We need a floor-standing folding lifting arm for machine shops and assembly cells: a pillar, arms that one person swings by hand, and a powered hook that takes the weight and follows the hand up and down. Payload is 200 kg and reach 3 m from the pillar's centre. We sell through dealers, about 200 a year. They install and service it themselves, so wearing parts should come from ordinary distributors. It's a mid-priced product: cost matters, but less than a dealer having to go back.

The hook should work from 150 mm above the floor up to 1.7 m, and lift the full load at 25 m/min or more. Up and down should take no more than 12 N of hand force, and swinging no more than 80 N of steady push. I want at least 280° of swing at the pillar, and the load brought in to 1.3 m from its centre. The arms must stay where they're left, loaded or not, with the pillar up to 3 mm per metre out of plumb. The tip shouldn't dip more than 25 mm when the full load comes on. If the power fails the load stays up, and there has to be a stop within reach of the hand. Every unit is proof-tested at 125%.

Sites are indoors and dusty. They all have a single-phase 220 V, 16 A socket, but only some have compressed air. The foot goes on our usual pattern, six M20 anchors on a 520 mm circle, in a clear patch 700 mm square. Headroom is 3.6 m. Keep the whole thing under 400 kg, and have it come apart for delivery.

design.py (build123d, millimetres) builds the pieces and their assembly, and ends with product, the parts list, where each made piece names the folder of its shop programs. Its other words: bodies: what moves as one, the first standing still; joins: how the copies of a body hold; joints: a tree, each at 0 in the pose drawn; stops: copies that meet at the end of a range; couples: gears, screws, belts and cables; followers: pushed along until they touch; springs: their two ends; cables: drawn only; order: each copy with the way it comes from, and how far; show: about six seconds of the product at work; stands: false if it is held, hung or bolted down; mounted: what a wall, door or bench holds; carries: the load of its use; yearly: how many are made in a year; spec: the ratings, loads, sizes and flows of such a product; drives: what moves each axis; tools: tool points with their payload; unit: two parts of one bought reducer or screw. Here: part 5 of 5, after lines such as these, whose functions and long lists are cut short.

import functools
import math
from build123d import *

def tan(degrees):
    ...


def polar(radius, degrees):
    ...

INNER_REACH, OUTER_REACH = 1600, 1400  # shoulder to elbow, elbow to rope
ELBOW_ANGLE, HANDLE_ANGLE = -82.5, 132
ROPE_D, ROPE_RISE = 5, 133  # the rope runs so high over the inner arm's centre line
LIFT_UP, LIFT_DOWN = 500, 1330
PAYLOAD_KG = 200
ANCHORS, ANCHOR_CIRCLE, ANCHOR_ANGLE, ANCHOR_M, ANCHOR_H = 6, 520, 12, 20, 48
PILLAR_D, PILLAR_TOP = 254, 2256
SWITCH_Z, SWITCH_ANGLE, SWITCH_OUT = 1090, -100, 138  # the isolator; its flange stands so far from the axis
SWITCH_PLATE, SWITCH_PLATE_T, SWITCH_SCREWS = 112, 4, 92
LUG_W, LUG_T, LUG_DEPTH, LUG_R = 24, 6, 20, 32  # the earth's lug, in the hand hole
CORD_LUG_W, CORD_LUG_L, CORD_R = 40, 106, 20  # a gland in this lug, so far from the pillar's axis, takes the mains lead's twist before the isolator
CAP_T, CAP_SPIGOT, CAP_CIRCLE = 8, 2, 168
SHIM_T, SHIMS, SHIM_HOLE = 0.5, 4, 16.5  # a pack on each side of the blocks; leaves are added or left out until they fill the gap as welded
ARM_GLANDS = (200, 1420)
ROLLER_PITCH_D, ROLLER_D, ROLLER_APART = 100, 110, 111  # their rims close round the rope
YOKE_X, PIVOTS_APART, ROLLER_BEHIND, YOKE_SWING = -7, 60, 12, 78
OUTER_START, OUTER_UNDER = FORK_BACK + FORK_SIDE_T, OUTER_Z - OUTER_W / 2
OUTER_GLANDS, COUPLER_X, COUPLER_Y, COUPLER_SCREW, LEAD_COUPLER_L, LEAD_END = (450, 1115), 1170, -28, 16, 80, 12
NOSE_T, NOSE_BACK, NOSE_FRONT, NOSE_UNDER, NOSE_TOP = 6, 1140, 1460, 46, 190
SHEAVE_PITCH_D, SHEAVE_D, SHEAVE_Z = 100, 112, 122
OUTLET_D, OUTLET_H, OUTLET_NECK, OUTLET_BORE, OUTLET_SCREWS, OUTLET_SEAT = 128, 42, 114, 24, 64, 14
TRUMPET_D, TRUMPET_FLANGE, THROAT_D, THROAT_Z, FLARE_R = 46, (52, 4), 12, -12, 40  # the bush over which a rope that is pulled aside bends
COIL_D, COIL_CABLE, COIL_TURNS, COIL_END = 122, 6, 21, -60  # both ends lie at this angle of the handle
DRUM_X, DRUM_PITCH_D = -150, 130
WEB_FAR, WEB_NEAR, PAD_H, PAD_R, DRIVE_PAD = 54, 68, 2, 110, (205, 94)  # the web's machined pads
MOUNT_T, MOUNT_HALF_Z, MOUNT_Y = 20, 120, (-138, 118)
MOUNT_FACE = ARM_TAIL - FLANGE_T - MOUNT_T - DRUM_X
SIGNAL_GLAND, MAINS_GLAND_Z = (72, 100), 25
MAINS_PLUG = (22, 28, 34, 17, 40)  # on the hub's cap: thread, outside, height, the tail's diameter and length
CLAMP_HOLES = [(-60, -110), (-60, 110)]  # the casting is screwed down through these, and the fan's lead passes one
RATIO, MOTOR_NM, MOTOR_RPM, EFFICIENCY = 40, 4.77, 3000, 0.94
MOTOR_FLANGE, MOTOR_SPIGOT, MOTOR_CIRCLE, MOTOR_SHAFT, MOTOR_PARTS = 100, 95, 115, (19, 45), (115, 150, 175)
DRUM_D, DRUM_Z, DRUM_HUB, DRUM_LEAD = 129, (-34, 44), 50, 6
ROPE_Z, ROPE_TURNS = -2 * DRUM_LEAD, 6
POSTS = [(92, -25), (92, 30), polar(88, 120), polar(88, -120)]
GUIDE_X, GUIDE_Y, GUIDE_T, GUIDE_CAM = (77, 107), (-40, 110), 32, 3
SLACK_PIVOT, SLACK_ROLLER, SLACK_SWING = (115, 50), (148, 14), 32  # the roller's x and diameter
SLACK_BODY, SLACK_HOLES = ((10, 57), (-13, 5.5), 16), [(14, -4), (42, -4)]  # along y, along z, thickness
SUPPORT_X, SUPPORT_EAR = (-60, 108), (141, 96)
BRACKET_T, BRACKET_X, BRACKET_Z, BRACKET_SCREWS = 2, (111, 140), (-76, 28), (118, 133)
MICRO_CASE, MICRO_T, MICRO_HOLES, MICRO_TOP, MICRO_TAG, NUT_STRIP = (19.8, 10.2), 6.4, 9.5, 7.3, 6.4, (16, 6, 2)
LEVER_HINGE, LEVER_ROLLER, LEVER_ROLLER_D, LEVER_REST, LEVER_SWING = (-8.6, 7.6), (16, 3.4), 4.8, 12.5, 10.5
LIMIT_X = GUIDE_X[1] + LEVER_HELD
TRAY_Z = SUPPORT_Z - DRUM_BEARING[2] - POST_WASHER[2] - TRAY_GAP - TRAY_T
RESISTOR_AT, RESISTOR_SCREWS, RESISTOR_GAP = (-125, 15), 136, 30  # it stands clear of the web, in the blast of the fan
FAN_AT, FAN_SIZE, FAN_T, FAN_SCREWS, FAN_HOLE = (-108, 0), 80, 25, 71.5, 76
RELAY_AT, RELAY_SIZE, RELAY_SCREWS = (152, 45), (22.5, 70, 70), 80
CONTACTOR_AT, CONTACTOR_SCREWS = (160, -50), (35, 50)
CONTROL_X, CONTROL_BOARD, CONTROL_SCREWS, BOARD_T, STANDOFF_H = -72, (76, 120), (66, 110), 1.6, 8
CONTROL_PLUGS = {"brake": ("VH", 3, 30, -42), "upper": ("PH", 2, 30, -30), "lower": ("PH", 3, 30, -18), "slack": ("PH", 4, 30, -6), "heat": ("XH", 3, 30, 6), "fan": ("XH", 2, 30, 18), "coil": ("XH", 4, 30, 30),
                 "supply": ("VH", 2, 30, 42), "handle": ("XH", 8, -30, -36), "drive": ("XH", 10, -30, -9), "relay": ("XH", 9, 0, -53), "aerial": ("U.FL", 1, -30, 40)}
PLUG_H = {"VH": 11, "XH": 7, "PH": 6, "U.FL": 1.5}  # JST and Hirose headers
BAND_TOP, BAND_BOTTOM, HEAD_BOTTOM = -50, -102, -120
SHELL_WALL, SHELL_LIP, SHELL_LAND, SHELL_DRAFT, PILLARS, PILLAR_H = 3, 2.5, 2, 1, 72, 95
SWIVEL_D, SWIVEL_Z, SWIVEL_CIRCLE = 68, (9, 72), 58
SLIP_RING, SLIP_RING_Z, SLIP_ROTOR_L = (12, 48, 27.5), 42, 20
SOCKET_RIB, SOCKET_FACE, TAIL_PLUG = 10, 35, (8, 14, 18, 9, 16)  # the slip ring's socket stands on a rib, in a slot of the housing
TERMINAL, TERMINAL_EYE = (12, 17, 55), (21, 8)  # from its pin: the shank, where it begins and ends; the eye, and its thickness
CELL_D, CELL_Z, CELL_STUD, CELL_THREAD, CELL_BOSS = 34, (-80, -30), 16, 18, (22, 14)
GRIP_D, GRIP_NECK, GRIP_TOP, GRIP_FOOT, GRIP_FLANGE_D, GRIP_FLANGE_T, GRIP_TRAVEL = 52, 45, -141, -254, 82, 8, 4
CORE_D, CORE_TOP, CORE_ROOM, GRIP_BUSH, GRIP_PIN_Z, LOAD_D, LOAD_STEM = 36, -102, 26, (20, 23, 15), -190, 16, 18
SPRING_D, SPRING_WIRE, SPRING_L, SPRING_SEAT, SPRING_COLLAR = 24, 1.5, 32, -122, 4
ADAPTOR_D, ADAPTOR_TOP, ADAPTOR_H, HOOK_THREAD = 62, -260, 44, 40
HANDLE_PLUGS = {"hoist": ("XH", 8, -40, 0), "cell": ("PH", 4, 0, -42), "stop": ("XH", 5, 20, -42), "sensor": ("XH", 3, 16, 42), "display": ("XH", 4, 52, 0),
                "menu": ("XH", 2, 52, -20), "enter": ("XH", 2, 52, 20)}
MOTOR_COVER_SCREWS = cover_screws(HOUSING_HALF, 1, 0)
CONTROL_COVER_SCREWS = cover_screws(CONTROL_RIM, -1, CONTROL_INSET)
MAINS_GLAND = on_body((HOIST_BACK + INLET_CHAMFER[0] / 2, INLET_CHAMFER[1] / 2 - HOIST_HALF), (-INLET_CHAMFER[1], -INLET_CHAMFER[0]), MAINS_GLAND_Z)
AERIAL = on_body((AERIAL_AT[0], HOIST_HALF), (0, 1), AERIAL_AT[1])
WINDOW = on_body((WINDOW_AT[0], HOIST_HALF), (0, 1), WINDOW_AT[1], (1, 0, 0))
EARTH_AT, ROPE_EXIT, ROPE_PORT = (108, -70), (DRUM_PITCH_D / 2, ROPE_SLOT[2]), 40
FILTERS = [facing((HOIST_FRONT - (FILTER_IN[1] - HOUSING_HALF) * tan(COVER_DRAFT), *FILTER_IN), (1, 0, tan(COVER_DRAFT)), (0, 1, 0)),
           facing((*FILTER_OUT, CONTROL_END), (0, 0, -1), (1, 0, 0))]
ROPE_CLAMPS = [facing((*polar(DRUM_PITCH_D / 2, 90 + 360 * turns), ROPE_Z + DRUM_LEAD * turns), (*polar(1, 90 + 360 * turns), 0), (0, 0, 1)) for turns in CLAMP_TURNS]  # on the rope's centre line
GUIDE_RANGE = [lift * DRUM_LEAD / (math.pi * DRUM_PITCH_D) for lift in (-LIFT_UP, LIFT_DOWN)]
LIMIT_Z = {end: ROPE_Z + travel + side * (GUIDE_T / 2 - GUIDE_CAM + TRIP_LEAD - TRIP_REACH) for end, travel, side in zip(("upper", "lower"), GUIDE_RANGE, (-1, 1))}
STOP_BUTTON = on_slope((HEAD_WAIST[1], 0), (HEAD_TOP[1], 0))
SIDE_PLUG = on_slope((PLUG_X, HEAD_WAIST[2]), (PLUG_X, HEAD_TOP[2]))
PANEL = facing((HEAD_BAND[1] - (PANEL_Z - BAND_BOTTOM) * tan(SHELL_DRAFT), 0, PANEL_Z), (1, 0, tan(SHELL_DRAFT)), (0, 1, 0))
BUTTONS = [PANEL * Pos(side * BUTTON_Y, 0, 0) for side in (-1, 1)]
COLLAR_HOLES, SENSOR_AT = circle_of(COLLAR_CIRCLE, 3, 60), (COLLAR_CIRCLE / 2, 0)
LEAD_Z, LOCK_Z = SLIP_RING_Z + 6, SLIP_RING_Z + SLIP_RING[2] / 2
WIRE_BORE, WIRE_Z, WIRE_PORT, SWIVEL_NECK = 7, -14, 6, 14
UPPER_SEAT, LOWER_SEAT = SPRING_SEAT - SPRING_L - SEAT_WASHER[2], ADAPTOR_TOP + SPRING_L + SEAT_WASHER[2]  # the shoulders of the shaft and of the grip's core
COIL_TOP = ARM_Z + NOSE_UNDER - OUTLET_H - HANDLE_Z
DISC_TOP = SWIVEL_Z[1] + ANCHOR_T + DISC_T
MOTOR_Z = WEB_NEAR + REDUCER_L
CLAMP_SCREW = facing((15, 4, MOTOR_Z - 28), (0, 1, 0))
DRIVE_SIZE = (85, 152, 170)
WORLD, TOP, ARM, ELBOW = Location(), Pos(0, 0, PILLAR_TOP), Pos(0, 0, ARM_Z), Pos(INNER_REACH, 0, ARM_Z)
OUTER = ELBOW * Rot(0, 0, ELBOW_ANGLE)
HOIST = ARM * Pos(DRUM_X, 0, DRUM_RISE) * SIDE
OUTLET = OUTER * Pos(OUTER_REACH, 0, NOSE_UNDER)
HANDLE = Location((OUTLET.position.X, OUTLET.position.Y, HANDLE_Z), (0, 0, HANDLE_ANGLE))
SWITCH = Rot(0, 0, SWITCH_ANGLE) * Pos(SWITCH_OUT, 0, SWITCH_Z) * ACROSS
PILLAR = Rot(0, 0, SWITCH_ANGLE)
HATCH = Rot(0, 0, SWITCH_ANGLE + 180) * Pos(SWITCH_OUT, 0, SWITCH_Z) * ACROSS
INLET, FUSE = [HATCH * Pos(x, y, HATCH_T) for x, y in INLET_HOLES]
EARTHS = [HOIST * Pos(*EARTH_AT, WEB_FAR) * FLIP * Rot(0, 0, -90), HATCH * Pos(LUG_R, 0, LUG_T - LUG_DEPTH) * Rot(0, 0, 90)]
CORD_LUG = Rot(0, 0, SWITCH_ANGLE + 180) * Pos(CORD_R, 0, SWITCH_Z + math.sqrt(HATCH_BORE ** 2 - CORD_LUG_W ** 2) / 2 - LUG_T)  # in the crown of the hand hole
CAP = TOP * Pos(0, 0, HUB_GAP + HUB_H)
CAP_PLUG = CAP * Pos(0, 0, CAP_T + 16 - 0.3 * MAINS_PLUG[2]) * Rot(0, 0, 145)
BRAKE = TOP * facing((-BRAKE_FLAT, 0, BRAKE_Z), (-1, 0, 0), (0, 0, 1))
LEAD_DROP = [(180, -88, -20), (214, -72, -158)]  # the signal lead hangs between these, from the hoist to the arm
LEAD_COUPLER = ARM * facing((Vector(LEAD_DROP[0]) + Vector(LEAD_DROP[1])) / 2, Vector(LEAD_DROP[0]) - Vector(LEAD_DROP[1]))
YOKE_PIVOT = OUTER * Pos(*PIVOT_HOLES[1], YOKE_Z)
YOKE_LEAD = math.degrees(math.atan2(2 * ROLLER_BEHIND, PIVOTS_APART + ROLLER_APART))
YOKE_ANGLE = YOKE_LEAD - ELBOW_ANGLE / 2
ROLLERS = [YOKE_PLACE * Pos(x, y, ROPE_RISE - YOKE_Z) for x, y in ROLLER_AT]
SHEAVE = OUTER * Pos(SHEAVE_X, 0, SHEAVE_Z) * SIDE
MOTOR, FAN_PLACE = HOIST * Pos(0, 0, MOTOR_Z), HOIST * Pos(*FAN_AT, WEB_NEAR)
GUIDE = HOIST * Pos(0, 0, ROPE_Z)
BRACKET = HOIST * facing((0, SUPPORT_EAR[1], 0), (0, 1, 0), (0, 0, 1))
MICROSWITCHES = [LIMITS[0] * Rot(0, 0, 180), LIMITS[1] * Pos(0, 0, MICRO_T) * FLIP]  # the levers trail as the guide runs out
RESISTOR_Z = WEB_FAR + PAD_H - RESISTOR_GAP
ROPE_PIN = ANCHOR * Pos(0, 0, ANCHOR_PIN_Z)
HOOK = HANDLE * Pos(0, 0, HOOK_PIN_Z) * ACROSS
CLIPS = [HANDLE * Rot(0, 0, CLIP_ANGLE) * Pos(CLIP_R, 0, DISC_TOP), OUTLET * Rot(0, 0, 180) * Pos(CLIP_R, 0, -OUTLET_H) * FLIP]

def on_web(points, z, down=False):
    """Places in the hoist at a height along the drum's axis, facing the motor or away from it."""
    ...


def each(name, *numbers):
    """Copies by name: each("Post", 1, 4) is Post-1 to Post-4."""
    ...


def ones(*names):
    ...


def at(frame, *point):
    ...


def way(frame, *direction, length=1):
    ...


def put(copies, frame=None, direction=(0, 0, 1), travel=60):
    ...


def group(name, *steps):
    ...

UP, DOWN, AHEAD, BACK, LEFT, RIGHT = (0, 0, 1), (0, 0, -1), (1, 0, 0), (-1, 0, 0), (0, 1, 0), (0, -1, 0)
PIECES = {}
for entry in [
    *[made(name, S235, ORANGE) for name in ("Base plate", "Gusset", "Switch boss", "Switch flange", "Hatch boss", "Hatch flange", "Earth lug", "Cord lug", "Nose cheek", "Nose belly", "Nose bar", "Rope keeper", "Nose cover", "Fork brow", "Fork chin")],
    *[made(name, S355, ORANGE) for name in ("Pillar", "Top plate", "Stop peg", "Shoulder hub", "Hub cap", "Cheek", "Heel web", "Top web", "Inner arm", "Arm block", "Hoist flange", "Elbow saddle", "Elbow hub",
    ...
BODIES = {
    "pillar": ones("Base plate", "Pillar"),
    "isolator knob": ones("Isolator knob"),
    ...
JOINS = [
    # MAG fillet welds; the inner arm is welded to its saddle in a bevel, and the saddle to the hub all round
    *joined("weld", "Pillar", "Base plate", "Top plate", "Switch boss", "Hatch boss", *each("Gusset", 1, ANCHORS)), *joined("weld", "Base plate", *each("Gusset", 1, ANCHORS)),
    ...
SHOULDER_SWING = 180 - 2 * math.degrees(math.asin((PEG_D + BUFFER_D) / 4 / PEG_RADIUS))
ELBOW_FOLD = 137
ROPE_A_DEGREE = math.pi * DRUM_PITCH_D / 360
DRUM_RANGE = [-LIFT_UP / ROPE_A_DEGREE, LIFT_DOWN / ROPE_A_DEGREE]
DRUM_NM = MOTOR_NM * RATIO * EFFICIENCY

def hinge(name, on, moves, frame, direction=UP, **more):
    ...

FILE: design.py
JOINTS = [
    hinge("shoulder", "pillar", "inner arm", TOP, range=[-SHOULDER_SWING, SHOULDER_SWING], holds_by=ones("Shoulder pad", "Spindle")),
    hinge("elbow", "inner arm", "outer arm", ELBOW, range=[-ELBOW_FOLD - ELBOW_ANGLE, ELBOW_FOLD - ELBOW_ANGLE], holds_by=ones("Elbow pad", "Elbow hub")),
    hinge("yoke", "outer arm", "yoke", YOKE_PIVOT, range=[-YOKE_ANGLE, YOKE_SWING - YOKE_ANGLE], holds_by="load"),
    hinge("drum", "inner arm", "drum", HOIST, DOWN, range=DRUM_RANGE),
    {"name": "lift", "type": "cord", "on": "outer arm", "moves": "rope end", "at": at(OUTLET, 0, 0, THROAT_Z), "axis": DOWN, "range": [-LIFT_UP, LIFT_DOWN]},
    hinge("swivel", "rope end", "handle", HANDLE),
    {"name": "grip", "type": "slide", "on": "handle", "moves": "grip", "at": at(HANDLE, 0, 0, GRIP_PIN_Z), "axis": UP, "range": [-GRIP_TRAVEL, GRIP_TRAVEL], "holds_by": "hand"},
    *[{"name": name, "type": "slide", "on": "handle", "moves": name, "at": at(HANDLE, 0, 0, z), "axis": lifts, "range": [0, GRIP_TRAVEL]} for name, z, lifts in (("upper washer", UPPER_SEAT, UP), ("lower washer", LOWER_SEAT, DOWN))],
    hinge("hook", "handle", "hook", HOOK, slack=True),
    hinge("rotor", "inner arm", "rotor", MOTOR, DOWN),
    {"name": "rope guide", "type": "slide", "on": "inner arm", "moves": "rope guide", "at": at(GUIDE, *POSTS[1], 0), "axis": way(HOIST), "range": GUIDE_RANGE},
    *[hinge(f"{end} limit", "inner arm", f"{end} limit", switch * Pos(*LEVER_HINGE, MICRO_T / 2), DOWN, range=[0, LEVER_SWING]) for end, switch in zip(LIMIT_Z, MICROSWITCHES)],
    hinge("slack lever", "rope guide", "slack lever", GUIDE * Pos(*SLACK_PIVOT, 0), range=[0, SLACK_SWING], holds_by="load"),
    hinge("pressure roller", "inner arm", "pressure roller", on_web(POSTS, 0)[2]),
    hinge("fan", "inner arm", "fan", FAN_PLACE),
    hinge("right roller", "yoke", "right roller", ROLLERS[0]),
    hinge("left roller", "yoke", "left roller", ROLLERS[1]),
    hinge("sheave", "outer arm", "sheave", SHEAVE, DOWN),
    hinge("isolator", "pillar", "isolator knob", SWITCH, range=[0, 90], holds_by=ones("Isolator", "Isolator knob")),
]

ORDER = [
    put("Base plate"), put("Pillar", WORLD, UP), put(each("Gusset", 1, ANCHORS), WORLD, UP, PILLAR_TOP),
    group("pillar head", put("Top plate"), put("Spindle", WORLD), put("Stop peg-1", WORLD, UP, 200)), put("@pillar head", WORLD),
    put("Switch boss", SWITCH, UP, 250), put("Switch flange", SWITCH, UP, 250),
    group("hatch stub", put("Hatch boss"), put("Earth lug", HATCH, DOWN), put("Cord lug", HATCH, DOWN)), put("@hatch stub", HATCH, UP, 400), put("Hatch flange", HATCH, UP, 250),
    put(each("Anchor stud", 1, ANCHORS), WORLD, UP, 250), put(each("Anchor washer", 1, ANCHORS), WORLD, UP, 250), put(each("Anchor nut", 1, ANCHORS), WORLD, UP, 250),
    *[put(f"Earth {piece}-2", HATCH, UP, 250) for piece in ("terminal", "washer", "screw")], {"put": ["Mains gland-2"], "path": [[0, 0, -20], way(HATCH, length=400)]},
    group("switch", put("Switch plate"), put(ones("Isolator", "Isolator knob"), SWITCH, UP, 80), put(each("Isolator screw", 1, 4), SWITCH)), put("@switch", SWITCH, UP, 250), put(each("Switch plate screw", 1, 4), SWITCH, UP, 250),
    group("hatch", put("Hatch cover"), put(ones("Mains inlet", "Fuse holder"), HATCH, UP, 80)), put("@hatch", HATCH, UP, 250), put(each("Hatch screw", 1, 4), HATCH, UP, 250),

    group("bracket", put("Shoulder hub"), put("Heel web", WORLD, AHEAD), put("Top web", WORLD, UP, 120), put("Cheek-1", WORLD, RIGHT), put("Cheek-2", WORLD, LEFT), put("Stop peg-2", WORLD, DOWN),
          put("Brake seal-1", WORLD, DOWN, 100), put("Brake seal-2", WORLD, UP, 400),
          put("Shoulder bearing cup-1", WORLD, DOWN, 80), put("Shoulder bearing cup-2", WORLD, UP, 400), put("Shoulder bearing cone-1", WORLD, DOWN, 80), put("Shoulder seal", WORLD, DOWN),
          put("Slew buffer", WORLD, DOWN), put(each("Grease nipple", 1, 2), WORLD, LEFT)),
    put("@bracket", WORLD, UP, 200), put("Shoulder bearing cone-2", WORLD, UP, 400), put("Shoulder locknut", WORLD, UP, 400),
    group("cap", put("Hub cap"), put("Mains socket", WORLD)), put("@cap", WORLD, UP, 400), put([*each("Hub cap screw", 1, 4), "Mains plug-1"], WORLD, UP, 400),
    *[put(copies, BRAKE, UP, 300) for copies in ("Shoulder pad", "Disc spring stack", "Thrust disc", "Brake plate", each("Brake plate screw", 1, 2), "Brake nut", "Brake bolt")],

    group("inner arm", put("Inner arm"), put("Elbow saddle", WORLD, AHEAD), put("Elbow hub", WORLD, AHEAD), put("Hoist flange", WORLD, BACK), put(each("Arm block", 1, 2), WORLD, DOWN, 100), put(each("Arm block", 3, 4), WORLD, UP, 120),
          put("Elbow bearing outer ring-1", WORLD, DOWN), put("Elbow bearing outer ring-2", WORLD, UP, 140), put("Elbow bearing inner ring-1", WORLD, DOWN), put("Elbow bearing inner ring-2", WORLD, UP, 140),
          put("Elbow seal-1", WORLD, DOWN), put("Elbow seal-2", WORLD, UP, 140), put("Elbow spacer", WORLD, UP, 140),
          put("Bumper-1", WORLD, RIGHT), put("Bumper-2", WORLD, LEFT), put(each("Signal gland", 1, 2), WORLD, DOWN)),
    put("@inner arm", WORLD, UP, 260), *[put(each("Arm shim", 4 * k + 1, 4 * k + 4), WORLD, UP, 260) for k in range(SHIMS)],
    put(each("Arm washer", 1, 4), WORLD, LEFT, 300), put(each("Arm bolt", 1, 4), WORLD, LEFT, 400), put(each("Arm washer", 5, 8), WORLD, RIGHT, 300), put(each("Arm nut", 1, 4), WORLD, RIGHT, 300),

    group("outer arm", put("Outer arm"), put("Fork back", OUTER, BACK), put("Fork side-1", OUTER, RIGHT), put("Fork side-2", OUTER, LEFT), put("Fork chin", OUTER, DOWN, 80), put("Fork brow", OUTER),
          put("Fork top", OUTER), put("Fork bottom", OUTER, DOWN), put("Nose cheek-1", OUTER, RIGHT), put("Nose cheek-2", OUTER, LEFT), put("Nose belly", OUTER, DOWN, 200), put(each("Nose bar", 1, 2), OUTER, AHEAD), put("Rope keeper", OUTER),
          group("sheave", put("Nose sheave"), put(ones("Pulley bearing outer ring-3", "Pulley bearing inner ring-3"), SHEAVE), put("Circlip-3", SHEAVE), put("Sheave spacer", SHEAVE, DOWN)),
          {"put": ["@sheave"], "path": [way(SHEAVE, length=10), way(OUTER, -1, 0, 1, length=200)]}, put("Sheave axle", SHEAVE, UP, 160), put("Pulley washer-3", SHEAVE, DOWN), put("Axle nut", SHEAVE, DOWN),
          put("Nose cover", OUTER, AHEAD), put(each("Nose cover screw", 1, 2), OUTER, AHEAD), put("Neck screw-1", OUTER, RIGHT), put("Neck screw-2", OUTER, LEFT),
          group("outlet", put("Outlet ring"), put("Outlet bush", OUTER)), put("@outlet", OUTER, DOWN, 200), put(each("Outlet screw", 1, 4), OUTER, DOWN, 200),
          put([*each("Signal gland", 3, 4), "Coil coupler-1"], OUTER, DOWN, 100), put("Coupler screw", OUTER, DOWN, 100)),
    put("@outer arm", OUTER, AHEAD, 400),
    group("elbow pin", put("Keeper plate"), put("Elbow pin", OUTER, DOWN), put(each("Pin screw", 1, 2), OUTER)), put("@elbow pin", OUTER, UP, 350), put(each("Keeper screw", 1, 4), OUTER, UP, 150), put("Elbow sleeve", OUTER, DOWN), put("Elbow locknut", OUTER, DOWN),
    group("elbow brake", put("Brake block"), *[put(copy, OUTER, BACK) for copy in ("Thrust disc-2", "Elbow disc spring stack", "Elbow pad")], put("Brake nut-2", OUTER, AHEAD), put("Brake bolt-2", OUTER, AHEAD)),
    {"put": ["@elbow brake"], "path": [way(OUTER, 1, 0, 0.2, length=6), way(OUTER, *LEFT, length=400)]},
    {"put": each("Brake block screw", 1, 4), "path": [[0, 0, 50], way(OUTER, *LEFT, length=400)]},
    *[put(copies, OUTER, UP, 150) for copies in ("Yoke washer", "Yoke", each("Yoke bush", 1, 2), each("Yoke pivot", 1, 2), each("Pivot screw", 1, 2))],
    *[group(f"roller {k}", put(f"Guide roller-{k}"), put(ones(f"Pulley bearing outer ring-{k}", f"Pulley bearing inner ring-{k}"), OUTER), put(f"Circlip-{k}", OUTER), put(f"Roller post-{k}", OUTER, DOWN)) for k in (1, 2)],
    put("@roller 1", OUTER, UP, 150), put("@roller 2", OUTER, UP, 150), put(each("Pulley washer", 1, 2), OUTER, UP, 150), put(each("Roller screw", 1, 2), OUTER, UP, 150),

    group("hoist", put("Hoist housing"),
          group("gear motor", put(ones("Reducer housing", "Reducer output", "Reducer input")), put("Drum key", HOIST, AHEAD, 80),
                put(ones("Motor stator", "Motor rotor", "Motor brake", "Motor encoder"), HOIST), put(each("Motor screw", 1, 4), HOIST, UP, 220), put("Clamp screw", HOIST * CLAMP_SCREW, UP, 90)),
          put(each("Post", 1, 4), HOIST, DOWN, 200), put(each("Post washer", 1, 4), HOIST, UP, 120), put(each("Post screw", 1, 4), HOIST, UP, 120),
          put("@gear motor", HOIST, UP, 160), put(each("Reducer screw", 1, 4), HOIST, DOWN, 220),
          put(ones("Fan frame", "Fan rotor"), HOIST, UP, 340), put("Servo drive", HOIST, UP, 340), put([*each("Drive screw", 1, 4), *each("Fan screw", 1, 4)], HOIST, UP, 340),
          put([*each("Resistor standoff", 1, 2), "Earth terminal-1"], HOIST, DOWN, 200), put(ones("Braking resistor", "Earth washer"), HOIST, DOWN, 200), put([*each("Resistor screw", 1, 2), "Earth screw-1"], HOIST, DOWN, 200),
          group("drum", put("Drum"), *[put(f"{name}-{k + 1}", HOIST * place) for k, place in enumerate(ROPE_CLAMPS) for name in ("Rope clamp", "Rope clamp screw")],
                group("guide", put("Rope guide"), put("Guide finger", HOIST, BACK), put(ones("Slack switch", "Slack lever"), HOIST, AHEAD), put([*each("Guide screw", 1, 2), "Finger screw-1"], HOIST, AHEAD)), put("@guide", HOIST, AHEAD)),
          put("@drum", HOIST, DOWN, 200), put(ones("Drum journal", "Pressure roller"), HOIST, DOWN, 200),
          group("limits", put("Limit bracket"), *[put([f"Microswitch-{k}", f"Microswitch lever-{k}"], BRACKET) for k in (1, 2)], put(each("Nut strip", 1, 2), BRACKET, DOWN), put(each("Microswitch screw", 1, 4), BRACKET)),
          group("support", put("Support plate"), put(ones("Drum bearing outer ring", "Drum bearing inner ring"), HOIST, DOWN), put("@limits", BRACKET), put(each("Bracket screw", 1, 2), BRACKET)),
          {"put": ["@support"], "path": [way(HOIST, *DOWN, length=16), way(HOIST, *AHEAD, length=4), way(HOIST, *DOWN, length=160)]}, put(each("Post washer", 5, 8), HOIST, DOWN),
          put("Drum washer", HOIST, DOWN, 100), put("Drum screw", HOIST, DOWN, 180),
          group("electrics", put("Tray"), put(["Power supply-1", "Contactor-1", "Safety relay-1", "Terminal block-1", *each("Board standoff", 1, 4)], HOIST, DOWN, 80), put(each("Supply screw", 1, 4), HOIST),
                put("Control board", HOIST, DOWN), put([*each("Board screw", 1, 4), *each("Relay screw", 1, 2), *each("Contactor screw", 1, 2), *each("Terminal block screw", 1, 2)], HOIST, DOWN, 80)),

          put(each("Tray spacer", 1, 4), HOIST, DOWN), put("@electrics", HOIST, DOWN), put(each("Tray screw", 1, 4), HOIST, DOWN, 130),
          put("Mount plate", HOIST, AHEAD), put([*each("Mount screw", 1, 4), "Signal gland-5"], HOIST, AHEAD), put("Mains gland", HOIST * MAINS_GLAND, UP, 100), put("Aerial", HOIST * AERIAL),
          put("Drum cover", HOIST * WINDOW), put(each("Drum cover screw", 1, 4), HOIST * WINDOW),           *[group(name.lower(), put(name), put([f"Filter guard-{k}", f"Filter mat-{k}"], HOIST * place), put(each("Filter screw", 4 * k - 3, 4 * k), HOIST * place), put(each("Filter nut", 4 * k - 3, 4 * k), HOIST * place, DOWN, 30))
            for k, name, place in zip((1, 2), ("Motor cover", "Control cover"), FILTERS)],
          put("@motor cover", HOIST, UP, 300), put("@control cover", HOIST, DOWN, 100),
          *[put(each("Cover screw", k + 1, k + 2), HOIST * place, UP, 40) for k, place in enumerate(MOTOR_COVER_SCREWS + CONTROL_COVER_SCREWS) if k % 2 == 0]),
    put("@hoist", WORLD, BACK, 620), put(each("Flange screw", 1, 4), WORLD, AHEAD, 60), put("Lead coupler", WORLD, RIGHT, 400),

    group("handle", put("Swivel housing"), put("Swivel bush", HANDLE, DOWN), put("Thrust bearing seat", HANDLE),
          # The thrust bearing is separable: its shaft washer is pressed on first, by a tube, with the shaft's collar on the anvil
          group("swivel shaft", put("Swivel shaft"), put("Thrust bearing washer", HANDLE, DOWN, 90)), put("@swivel shaft", HANDLE, UP, 120),
          put(ones("Slip ring stator", "Slip ring rotor"), HANDLE), put("Slip ring screw", HANDLE, BACK), put("Tail plug", HANDLE, AHEAD),
          put("Handle plate", HANDLE, DOWN, 80), put("Swivel nut", HANDLE, DOWN), put("Wire grommet", HANDLE, BACK),
          put("Load cell", HANDLE, DOWN), put("Load shaft", HANDLE, DOWN), put(each("Cell pin", 1, 2), HANDLE, AHEAD, 80),
          group("upper shell", put("Upper shell"), put(ones("Stop button", "Stop button head"), HANDLE * STOP_BUTTON), put("Stop button nut", HANDLE * STOP_BUTTON, DOWN), put("Side plug", HANDLE * SIDE_PLUG)),
          put("@upper shell", HANDLE, DOWN, 320), put(each("Head pillar", 1, 4), HANDLE, DOWN, 320), put(each("Plate screw", 1, 4), HANDLE, UP, 100),
          put("Handle board", HANDLE, DOWN, 230), put(each("Head standoff", 1, 4), HANDLE, DOWN, 230),
          # Band and lower shell hang over the grip until the leads are plugged and the adaptor is tight; their screws come last
          group("band", put("Band"), put(["Display-1", *each("Push button", 1, 2)], HANDLE * PANEL), put(each("Push button nut", 1, 2), HANDLE * PANEL, DOWN, 30)), put("@band", HANDLE, DOWN, 270),
          group("lower shell", put("Lower shell"), put("Sensor collar", HANDLE, DOWN), put(each("Collar screw", 1, 3), HANDLE), put("Hand sensor", HANDLE, DOWN), put("Sensor nut", HANDLE)), put("@lower shell", HANDLE, DOWN, 220),
          put("Upper spring", HANDLE, DOWN, 200), put("Seat washer-1", HANDLE, BACK, 100),
          group("grip", put("Grip core"), put(ones("Grip bush-1", "Grip magnet"), HANDLE, UP, 80), put("Grip bush-2", HANDLE, DOWN), put("Grip sleeve", HANDLE, UP, 160)),
          put("@grip", HANDLE, DOWN, 220), put("Grip pin", HANDLE, AHEAD, 120),
          {"put": ["Seat washer-2"], "path": [[0, 0, GRIP_FOOT - LOWER_SEAT - 0.5], way(HANDLE, *BACK, length=100)]}, put("Lower spring", HANDLE, DOWN, 100),
          put("Hook adaptor", HANDLE, DOWN), put("Adaptor pin", HANDLE, AHEAD, 130), put(each("Shell screw", 1, 4), HANDLE, DOWN, 260),
          put(ones("Hook", "Hook latch"), HANDLE, DOWN), put("Hook bolt", HANDLE, AHEAD, 130), put("Hook nut", HANDLE, BACK, 100),
          put("Rope anchor", HANDLE), put("Coil disc", HANDLE), put(each("Anchor screw", 1, 4), HANDLE), put("Rope terminal", HANDLE), put("Rope screw", HANDLE, AHEAD, 120), put("Rope nut", HANDLE, BACK, 120), put("Coiled cable", HANDLE, UP, 80),
          {"put": ["Coil clip-1"], "path": [[0, 0, 7], way(CLIPS[0], *AHEAD, length=40)]}, put("Clip screw-1", HANDLE, UP, 750)),
    put("@handle", WORLD, DOWN, 300), {"put": ["Coil clip-2"], "path": [[0, 0, -8], way(CLIPS[1], *AHEAD, length=40)]}, put("Clip screw-2", WORLD, DOWN, 30),
]


def via(body, frame, *corners):
    """Corners (x, y, z) of a cable's way on one body, or (x, y, z, radius) for another bend."""
    return [(body, Vector(at(frame, *c[:3])), c[3] if len(c) > 3 else 0) for c in corners]


def wound(radius, angles, heights):
    """The corners of a way that runs round the z axis."""
    out = radius / math.cos(math.radians(angles[1] - angles[0]) / 2)
    return [(*polar(out, angle), z, radius) for angle, z in zip(angles, heights)]


def cable(d, corners, finish="black rubber"):
    """Straight runs, and bends of three diameters' radius or more."""
    point = lambda body, where, heading: [body, [round(v, 2) for v in where], [round(v, 4) for v in heading]]
    legs = [b[1] - a[1] for a, b in zip(corners, corners[1:])]
    room = [leg.length * (0.98 if k in (0, len(legs) - 1) else 0.49) for k, leg in enumerate(legs)]
    through = [point(*corners[0][:2], legs[0].normalized())]
    for k, (body, corner, radius) in enumerate(corners[1:-1]):
        before, after = legs[k].normalized(), legs[k + 1].normalized()
        back = min((radius or 3.2 * d) * tan(before.get_angle(after) / 2), room[k], room[k + 1])
        through += [point(body, corner - before * back, before), point(body, corner + after * back, after)] if back > 0.3 else [point(body, corner, after)]
    return {"d": d, "finish": finish, "through": through + [point(*corners[-1][:2], legs[-1].normalized())]}


def in_hoist(*corners):
    return via("inner arm", HOIST, *corners)


def over_tray(*corners):
    """Corners (x, y, height over the tray)."""
    return in_hoist(*[(x, y, TRAY_Z - height) for x, y, height in corners])


def to_control(plug, level):
    """The last corners of a lead that comes down on a socket of the control board from a level over the tray."""
    series, _, x, y = CONTROL_PLUGS[plug]
    return over_tray((CONTROL_X + x, -y, level), (CONTROL_X + x, -y, STANDOFF_H + BOARD_T + PLUG_H[series]))


def to_handle(plug, level, aside=0):
    series, _, x, y = HANDLE_PLUGS[plug]
    return via("handle", HANDLE, (x, y + aside, level), (x, y + aside, PLUG_H[series] - PILLAR_H))


def from_limit(end, x, level):
    """A limit switch's lead, to the socket of the same name."""
    y = SUPPORT_EAR[1] + BRACKET_T + MICRO_T / 2
    return in_hoist((LIMIT_X + MICRO_CASE[1] - MICRO_TOP + MICRO_TAG, y, LIMIT_Z[end]), (x, y, LIMIT_Z[end])) + over_tray((x, y, level)) + to_control(end, level)


DRIVE_TOP, QUARTERS = WEB_NEAR + DRIVE_SIZE[2] + 12, range(4 * ROPE_TURNS, 0, -1)
ISOLATOR_BACK, SOCKET_Z, ENCODER_Z = SWITCH_OUT + SWITCH_PLATE_T - 60, MOTOR_Z + MOTOR_PARTS[0] - 25, MOTOR_Z + sum(MOTOR_PARTS[1:]) / 2
COUPLER_Z, TAIL_R, GREEN_YELLOW = OUTER_UNDER - 10, SOCKET_FACE + 0.7 * TAIL_PLUG[2], "#9cb820 plastic"
TO_ISOLATOR = lambda y, z: via("pillar", PILLAR, (40, y, SWITCH_Z + z), (ISOLATOR_BACK, y, SWITCH_Z + z))

# Supply rails
#   220 V AC, 9 A: inlet, fuse (T 16 A), isolator (20 A), cord gland, lead 3 x 1.5 rated for 180 degrees of twist a metre up the pillar and the spindle, socket and plug, terminal block. Pillar and hoist housing each have an earth screw.
#   220 V AC switched, 8.3 A, 25 A peak at the motor: contactor to servo drive.
#   24 V DC, 4.5 A: power supply to control board (fuse 3 A) and safety relay, and by a fuse of 0.5 A, the signal lead, coil and slip ring to the handle board.
#   24 V DC safe, 1 A: from the safety relay, for the contactor's coil and the brake; its second contact feeds the drive's safe torque off.
#   3.3 V and 5 V, 0.5 A: a converter on the control board and one on the handle board.
# Stop button: its two NC contacts go by four cores of their own to the safety relay, which sees a broken core, a short between cores and a welded contactor.
# Motor: servo drive, lead 4 x 1.5. Encoder: servo drive, shielded lead. Braking resistor: servo drive; its thermal switch: control board.
# Brake: in series with the safety relay, the drive's brake contact and a MOSFET, so that each of them drops it; a 33 V clamp ends its current in a few milliseconds.
# Contactor and fan: a MOSFET and a lead each, on the control board.
# Upper limit: NC at 24 V, wired through the control board to the drive's hoisting inhibit. Lower limit and slack rope: in series, to its lowering inhibit. The controller only reads them.
# Servo drive and handle board: RS-485 from the control board, which biases the idle bus, with a TVS array at each socket of the boards. Aerial: coaxial lead from its radio module.
# Load cell, hand sensor, display, two buttons and the stop button: a lead each to the handle board, which carries the grip's Hall sensor.
CABLES = [
    cable(ROPE_D, via("drum", HOIST, (-2, DRUM_PITCH_D / 2, ROPE_Z + ROPE_TURNS * DRUM_LEAD), *wound(DRUM_PITCH_D / 2, [45 + 90 * k for k in QUARTERS], [ROPE_Z + (k - 0.5) * DRUM_LEAD / 4 for k in QUARTERS]))
          + via("rope guide", GUIDE, (GUIDE_X[1], DRUM_PITCH_D / 2, 0))
          + via("yoke", ROLLERS[0] * Rot(0, 0, -YOKE_LEAD), (0, ROLLER_PITCH_D / 2 / math.cos(math.radians(ELBOW_ANGLE / 2)), 0, ROLLER_PITCH_D / 2))
          + via("outer arm", OUTER, (OUTER_REACH, 0, SHEAVE_Z + SHEAVE_PITCH_D / 2 + 1.5, SHEAVE_PITCH_D / 2), (OUTER_REACH, 0, NOSE_UNDER + THROAT_Z))
          + via("rope end", ROPE_PIN, (0, 0, TERMINAL[1] + 5)), "stainless steel"),
    # mains in the pillar, long enough for the hatch's cover to be taken off: live through the fuse, neutral, earth to its lug and on to the isolator
    cable(3, via("pillar", INLET, (0, 4, -22), (0, 4, -72)) + via("pillar", FUSE, (0, -5, -72), (0, -5, -50)), "#6a4020 plastic"),
    cable(3, via("pillar", FUSE, (0, 5, -50), (0, 5, -95), (-25, -190, -125, 20)) + TO_ISOLATOR(8, -9), "#6a4020 plastic"),
    cable(3, via("pillar", INLET, (-4, -3, -22), (-4, -3, -60), (20, -160, -110, 20)) + TO_ISOLATOR(-8, -9), "#2858b0 plastic"),
    cable(3, via("pillar", INLET, (4, -3, -22), (4, -3, -42), (20, -140, -60), (50, -140, -60), (LUG_R, -8, -50)) + via("pillar", EARTHS[1], (-32, 0, 2.2), (-16.5, 0, 2.2)), GREEN_YELLOW),
    cable(3, via("pillar", EARTHS[1], (-16.5, -2, 2.2), (-26, -8, 2.2), (-24, -2, -110)) + TO_ISOLATOR(-16, 0), GREEN_YELLOW),
    # in a slack loop to the cord gland, up to the socket on the hub's cap, from its plug to the hoist's terminal block, and on to the earth screw, the contactor, the supply and the drive
    cable(9, via("pillar", PILLAR, (ISOLATOR_BACK, 0, SWITCH_Z + 11), (50, 0, SWITCH_Z + 11), (40, 0, SWITCH_Z - 45), (-CORD_R, 0, SWITCH_Z - 45))
          + via("pillar", CORD_LUG, (0, 0, 80)) + via("pillar", PILLAR, (0, 0, SWITCH_Z + 300)) + via("inner arm", CAP, (0, 0, CAP_T - 36))),
    cable(9, via("inner arm", CAP_PLUG, (MAINS_PLUG[4], 0, 0.7 * MAINS_PLUG[2]), (70, 0, 0.7 * MAINS_PLUG[2], 60)) + via("inner arm", CAP, (-120, 82, 60, 70), (-300, 70, -110, 45), (-322, -25, -90, 45))
          + via("inner arm", HOIST * MAINS_GLAND, (0, 0, 60, 100), (0, 0, -48)) + in_hoist((-40, -112, -40)) + over_tray((-40, -112, 9), (104, -112, 9), (104, -81, 9))),
    cable(3, over_tray((118, -81, 9), (118, -104, 9)) + in_hoist((EARTH_AT[0], -104, WEB_FAR - 2.2)) + via("inner arm", EARTHS[0], (-16.5, 0, 2.2)), GREEN_YELLOW),
    cable(7, over_tray((117, -66, 18), (117, -66, 70), (165, -66, 70), (165, -66, 42))),
    cable(5, over_tray((91, -66, 18), (91, -66, 44), (45, -57, 44), (45, -57, 18))),
    cable(8, over_tray((165, -29.5, 34), (165, -2, 34), (224, -2, 34)) + in_hoist((224, -62, -70), (145, -110, -10), (145, -110, 150), (124, -108, 280), (130, -45, 280), (130, -45, DRIVE_TOP))),
    # servo drive
    cable(9, in_hoist((130, 20, DRIVE_TOP), (130, 20, 300), (100, 106, 300), (0, 106, SOCKET_Z), (0, MOTOR_FLANGE / 2 + 24, SOCKET_Z)), "#e07818 rubber"),
    cable(6, in_hoist((170, -35, DRIVE_TOP), (170, -35, 335), (80, 85, 360), (0, 85, ENCODER_Z), (0, 58, ENCODER_Z)), "#308848 rubber"),
    cable(6, in_hoist((130, -15, DRIVE_TOP), (130, -15, 296), (156, -110, 296), (156, -110, 50), (155, -124, 8), (105, -124, 8), (-62, -112, 46), (-80, -30, 50), (-80, -30, RESISTOR_Z - 14), (RESISTOR_AT[0] + 20, -30, RESISTOR_Z - 14)), "white rubber"),
    # safety relay
    cable(6, over_tray((*RELAY_AT, RELAY_SIZE[2]), (*RELAY_AT, 100)) + to_control("relay", 100), "#d8c020 rubber"),
    cable(3, over_tray((RELAY_AT[0], 20, RELAY_SIZE[2]), (RELAY_AT[0], 20, 84), (RELAY_AT[0], CONTACTOR_AT[1], 84), (RELAY_AT[0], CONTACTOR_AT[1], 57))),
    # control board
    cable(4, over_tray((0, -62.5, 14), (0, -84, 14), (-20, -84, 46)) + to_control("supply", 46), "#b02020 rubber"),
    cable(6, in_hoist((170, 30, DRIVE_TOP), (170, 30, 274), (156, 106, 274)) + over_tray((156, 106, 80)) + to_control("drive", 80), "grey rubber"),
    cable(4, in_hoist((9, MOTOR_FLANGE / 2 + 24, SOCKET_Z - 7), (9, 90, SOCKET_Z - 7), (143, 109, 230)) + over_tray((143, 109, 62)) + to_control("brake", 62)),
    cable(3, over_tray((137.5, -50, 40), (100, -40, 40)) + to_control("coil", 40)),
    cable(2.5, in_hoist((FAN_AT[0] + 25, FAN_SIZE / 2, WEB_NEAR + 14), (FAN_AT[0] + 25, 70, WEB_NEAR + 14), (*CLAMP_HOLES[1], WEB_NEAR + 14)) + over_tray((*CLAMP_HOLES[1], 44)) + to_control("fan", 44)),
    cable(2.5, in_hoist((RESISTOR_AT[0] + 20, 60, RESISTOR_Z - 14), (-85, 60, RESISTOR_Z - 14), (-85, 102, RESISTOR_Z - 14)) + over_tray((-85, 102, 36)) + to_control("heat", 36)),
    cable(2.5, from_limit("upper", 140, 57)), cable(2.5, from_limit("lower", 144, 53)),
    cable(2.5, via("rope guide", GUIDE, (GUIDE_X[1] + SLACK_BODY[2], 26, -4), (165, 26, -4, 25)) + in_hoist((175, 60, -55, 25), (150, 98, -88), (122, 98, -88)) + over_tray((122, 98, 49)) + to_control("slack", 49)),
    cable(2.5, via("inner arm", HOIST * AERIAL, (0, 0, -14), (0, 0, -30)) + over_tray((20, 114, -10), (-20, 114, 70)) + to_control("aerial", 70)),
    # signal lead: out of the hoist, by a plug and socket into the inner arm, with a loop at the elbow, through the outer arm to the coupler
    cable(6, to_control("handle", 89)[::-1] + over_tray((151, 115.5, 89)) + in_hoist((151, 115.5, 145), (189, 112, 145), (214, SIGNAL_GLAND[0], 145), (214, *SIGNAL_GLAND), (MOUNT_FACE + MOUNT_T + 46, *SIGNAL_GLAND))
          + via("inner arm", ARM, (*LEAD_DROP[0], 100)) + via("inner arm", LEAD_COUPLER, (0, 0, LEAD_END))),
    cable(6, via("inner arm", LEAD_COUPLER, (0, 0, -LEAD_END))
          + via("inner arm", ARM, (*LEAD_DROP[1], 20), (ARM_GLANDS[0], 0, -158, 30), (ARM_GLANDS[0], 0, -28), (ARM_GLANDS[1], 0, -28), (ARM_GLANDS[1], 0, -190, 120), (1545, 110, -245, 70))
          + via("outer arm", OUTER, (250, -85, -250, 300), (OUTER_GLANDS[0], 0, -105, 50), (OUTER_GLANDS[0], 0, -12), (OUTER_GLANDS[1], 0, -12), (OUTER_GLANDS[1], 0, -124, 48),
                (1000, -40, -124, 34), (1000, -44, COUPLER_Z - 2, 34), (1100, COUPLER_Y, COUPLER_Z), (COUPLER_X - 30, COUPLER_Y, COUPLER_Z))),
    # the coil's straight ends: from the coupler round the outlet ring, and from the disc to the slip ring
    cable(COIL_CABLE, via("outer arm", OUTER, (COUPLER_X + 30, COUPLER_Y, COUPLER_Z), (1225, COUPLER_Y, COUPLER_Z, 40), (1345, -72, 40, 80))
          + via("outer arm", OUTLET, *wound((OUTLET_NECK + COIL_CABLE) / 2 + 0.5, (-67.5, -22.5, 22.5), (-4.5, -4.5, -4.5)), *wound(OUTLET_D / 2 + 9, (65, 100), (-8, -36)), *wound(COIL_D / 2 + 1, (135, 170), (-46,)))
          + via("outer arm", HANDLE, (*polar(COIL_D / 2, COIL_END), COIL_TOP - COIL_CABLE / 2))),
    cable(COIL_CABLE, via("rope end", HANDLE, (*polar(COIL_D / 2, COIL_END), DISC_TOP + COIL_CABLE / 2), (42, -38, DISC_TOP + 4), (36, -37, DISC_TOP + 42), (TAIL_R, 0, DISC_TOP + 42), (TAIL_R, 0, LEAD_Z + TAIL_PLUG[4]))),
    # handle; the slip ring's eight wires come down the shaft in two twists of four
    *[cable(1.8, via("handle", HANDLE, (-10.5, y, SLIP_RING_Z + SLIP_ROTOR_L), (-10.5, y, SWIVEL_Z[1] - 4), (1.5, y, SWIVEL_Z[1] - 4), (1.5, y, WIRE_Z)) + to_handle("hoist", WIRE_Z, y)) for y in (-1, 1)],
    cable(3, via("handle", HANDLE, (0, -CELL_D / 2, sum(CELL_Z) / 2)) + to_handle("cell", sum(CELL_Z) / 2)),
    cable(2.5, via("handle", HANDLE * STOP_BUTTON, (0, 0, -34), (0, 0, -46)) + to_handle("stop", -68)),
    # these four lie in loops, long enough for band and lower shell to be let down to the grip's flange; the hand sensor's passes round the board's edge
    cable(2.5, via("handle", HANDLE, (*SENSOR_AT, HEAD_BOTTOM + 8), (*SENSOR_AT, -103), (8, 57, -103), (8, 57, -76), (-20, 52, -76), (-20, 46, -58)) + to_handle("sensor", -58)),
    cable(2.5, via("handle", HANDLE * PANEL, (0, 0, -12), (0, 0, -20)) + via("handle", HANDLE, (56, 10, -76), (30, 12, -76), (8, 32, -76), (8, 32, -58), (30, 10, -58)) + to_handle("display", -58)),
    *[cable(2, via("handle", HANDLE * place, (0, 0, -20), (0, 0, -28)) + via("handle", HANDLE, *[(x, side * 54, z) for x, z in ((54, -76), (26, -76), (26, -60), (52, -60))]) + to_handle(plug, -60))
      for place, plug, side in zip(BUTTONS, ("menu", "enter"), (-1, 1))],
]


def wind(degrees):
    """The drum turns, and the rope turns the sheave."""
    return {"drum": degrees, "sheave": round(degrees * DRUM_PITCH_D / SHEAVE_PITCH_D)}


def fold(degrees):
    """The elbow turns, and the rope rocks the yoke."""
    return {"elbow": degrees, "yoke": -degrees / 2}


product = {
    "name": "Pillar-mounted folding jib with a 200 kg servo balancer",
    "yearly": 200,
    "pieces": PIECES,
    "bodies": BODIES,
    "joins": JOINS,
    "joints": JOINTS,
    "stops": [*[{"joint": "shoulder", "at": side * SHOULDER_SWING, "between": ones("Slew buffer", "Stop peg")} for side in (-1, 1)],
              *[{"joint": "elbow", "at": side * ELBOW_FOLD - ELBOW_ANGLE, "between": [f"Bumper-{k}", f"Fork side-{k}"]} for side, k in ((-1, 1), (1, 2))],
              *[{"joint": "yoke", "at": end - YOKE_ANGLE, "between": ones("Yoke", "Yoke bush")} for end in (0, YOKE_SWING)],
              *[{"joint": "grip", "at": side * GRIP_TRAVEL, "between": ones("Grip pin", "Grip core")} for side in (-1, 1)],
              *[{"joint": f"{end} washer", "at": 0, "between": [f"Seat washer-{k}", "Load shaft-1"]} for k, end in ((1, "upper"), (2, "lower"))]],
    "followers": [*[{"joint": f"{end} washer", "between": [f"Seat washer-{k}", "Grip core-1"], "toward": -1} for k, end in ((1, "upper"), (2, "lower"))],
                  *[{"joint": f"{end} limit", "between": [f"Microswitch lever-{k}", "Rope guide-1"], "toward": -1} for k, end in ((1, "upper"), (2, "lower"))]],
    "couples": [{"follows": "lift", "drive": "drum", "ratio": ROPE_A_DEGREE, "drum": "Drum-1"},
                {"follows": "rotor", "drive": "drum", "ratio": RATIO, "between": ones("Reducer input", "Reducer output"), "unit": True},
                {"follows": "rope guide", "drive": "drum", "ratio": DRUM_LEAD / 360, "between": ones("Guide finger", "Drum")}],
    # The servo drive limits the peak to 1.2 times the rated torque, for the sake of reducer, load cell and pulley bearings if the hook snags.
    "drives": [{"joint": "drum", "by": ones("Motor stator", "Motor rotor"), "rated": round(DRUM_NM), "peak": round(1.2 * DRUM_NM), "speed": MOTOR_RPM * 6 / RATIO, "brake": True}],
    "tools": [{"on": "Hook-1", "at": at(HOOK, 0, -80, 0), "payload_kg": PAYLOAD_KG}],
    "springs": [{"copy": "Upper spring-1", "from": ["upper washer", at(HANDLE, 0, 0, SPRING_SEAT - SPRING_L)], "to": ["handle", at(HANDLE, 0, 0, SPRING_SEAT)]},
                {"copy": "Lower spring-1", "from": ["handle", at(HANDLE, 0, 0, ADAPTOR_TOP)], "to": ["lower washer", at(HANDLE, 0, 0, ADAPTOR_TOP + SPRING_L)]},
                {"copy": "Coiled cable-1", "from": ["rope end", at(HANDLE, 0, 0, DISC_TOP)], "to": ["outer arm", at(HANDLE, 0, 0, COIL_TOP)]}],
    "cables": CABLES,
    "order": ORDER,
    "show": [{"move": {**wind(540), "grip": -3}, "seconds": 1.4}, {"move": {**wind(-100), "grip": 3}, "seconds": 1.6},
             {"move": {"shoulder": -60, **fold(78), "grip": 0}, "seconds": 1.8}, {"move": {**wind(450), "swivel": 180}, "seconds": 1.3},
             {"move": {**wind(0), "shoulder": 20, **fold(-45), "swivel": 0}, "seconds": 1.8}, {"move": {"shoulder": 0, **fold(0)}, "seconds": 0.8}],
    "carries": [{"on": ["Hook-1"], "newtons": round(9.81 * PAYLOAD_KG)}],
    "stands": False,
    "mounted": ["Base plate-1", *each("Anchor stud", 1, ANCHORS)],
    "spec": {"grams": 340000,
             "volts": 220, "watts": 1700, "mates": [["Base plate-1", f"PCD {ANCHOR_CIRCLE}"]],
             "work": [{"drive": "drum", "by": "motor", "out": "lift", "travel": LIFT_UP + LIFT_DOWN, "newtons": round(9.81 * PAYLOAD_KG), "rated": round(1000 * DRUM_NM)}]},
}
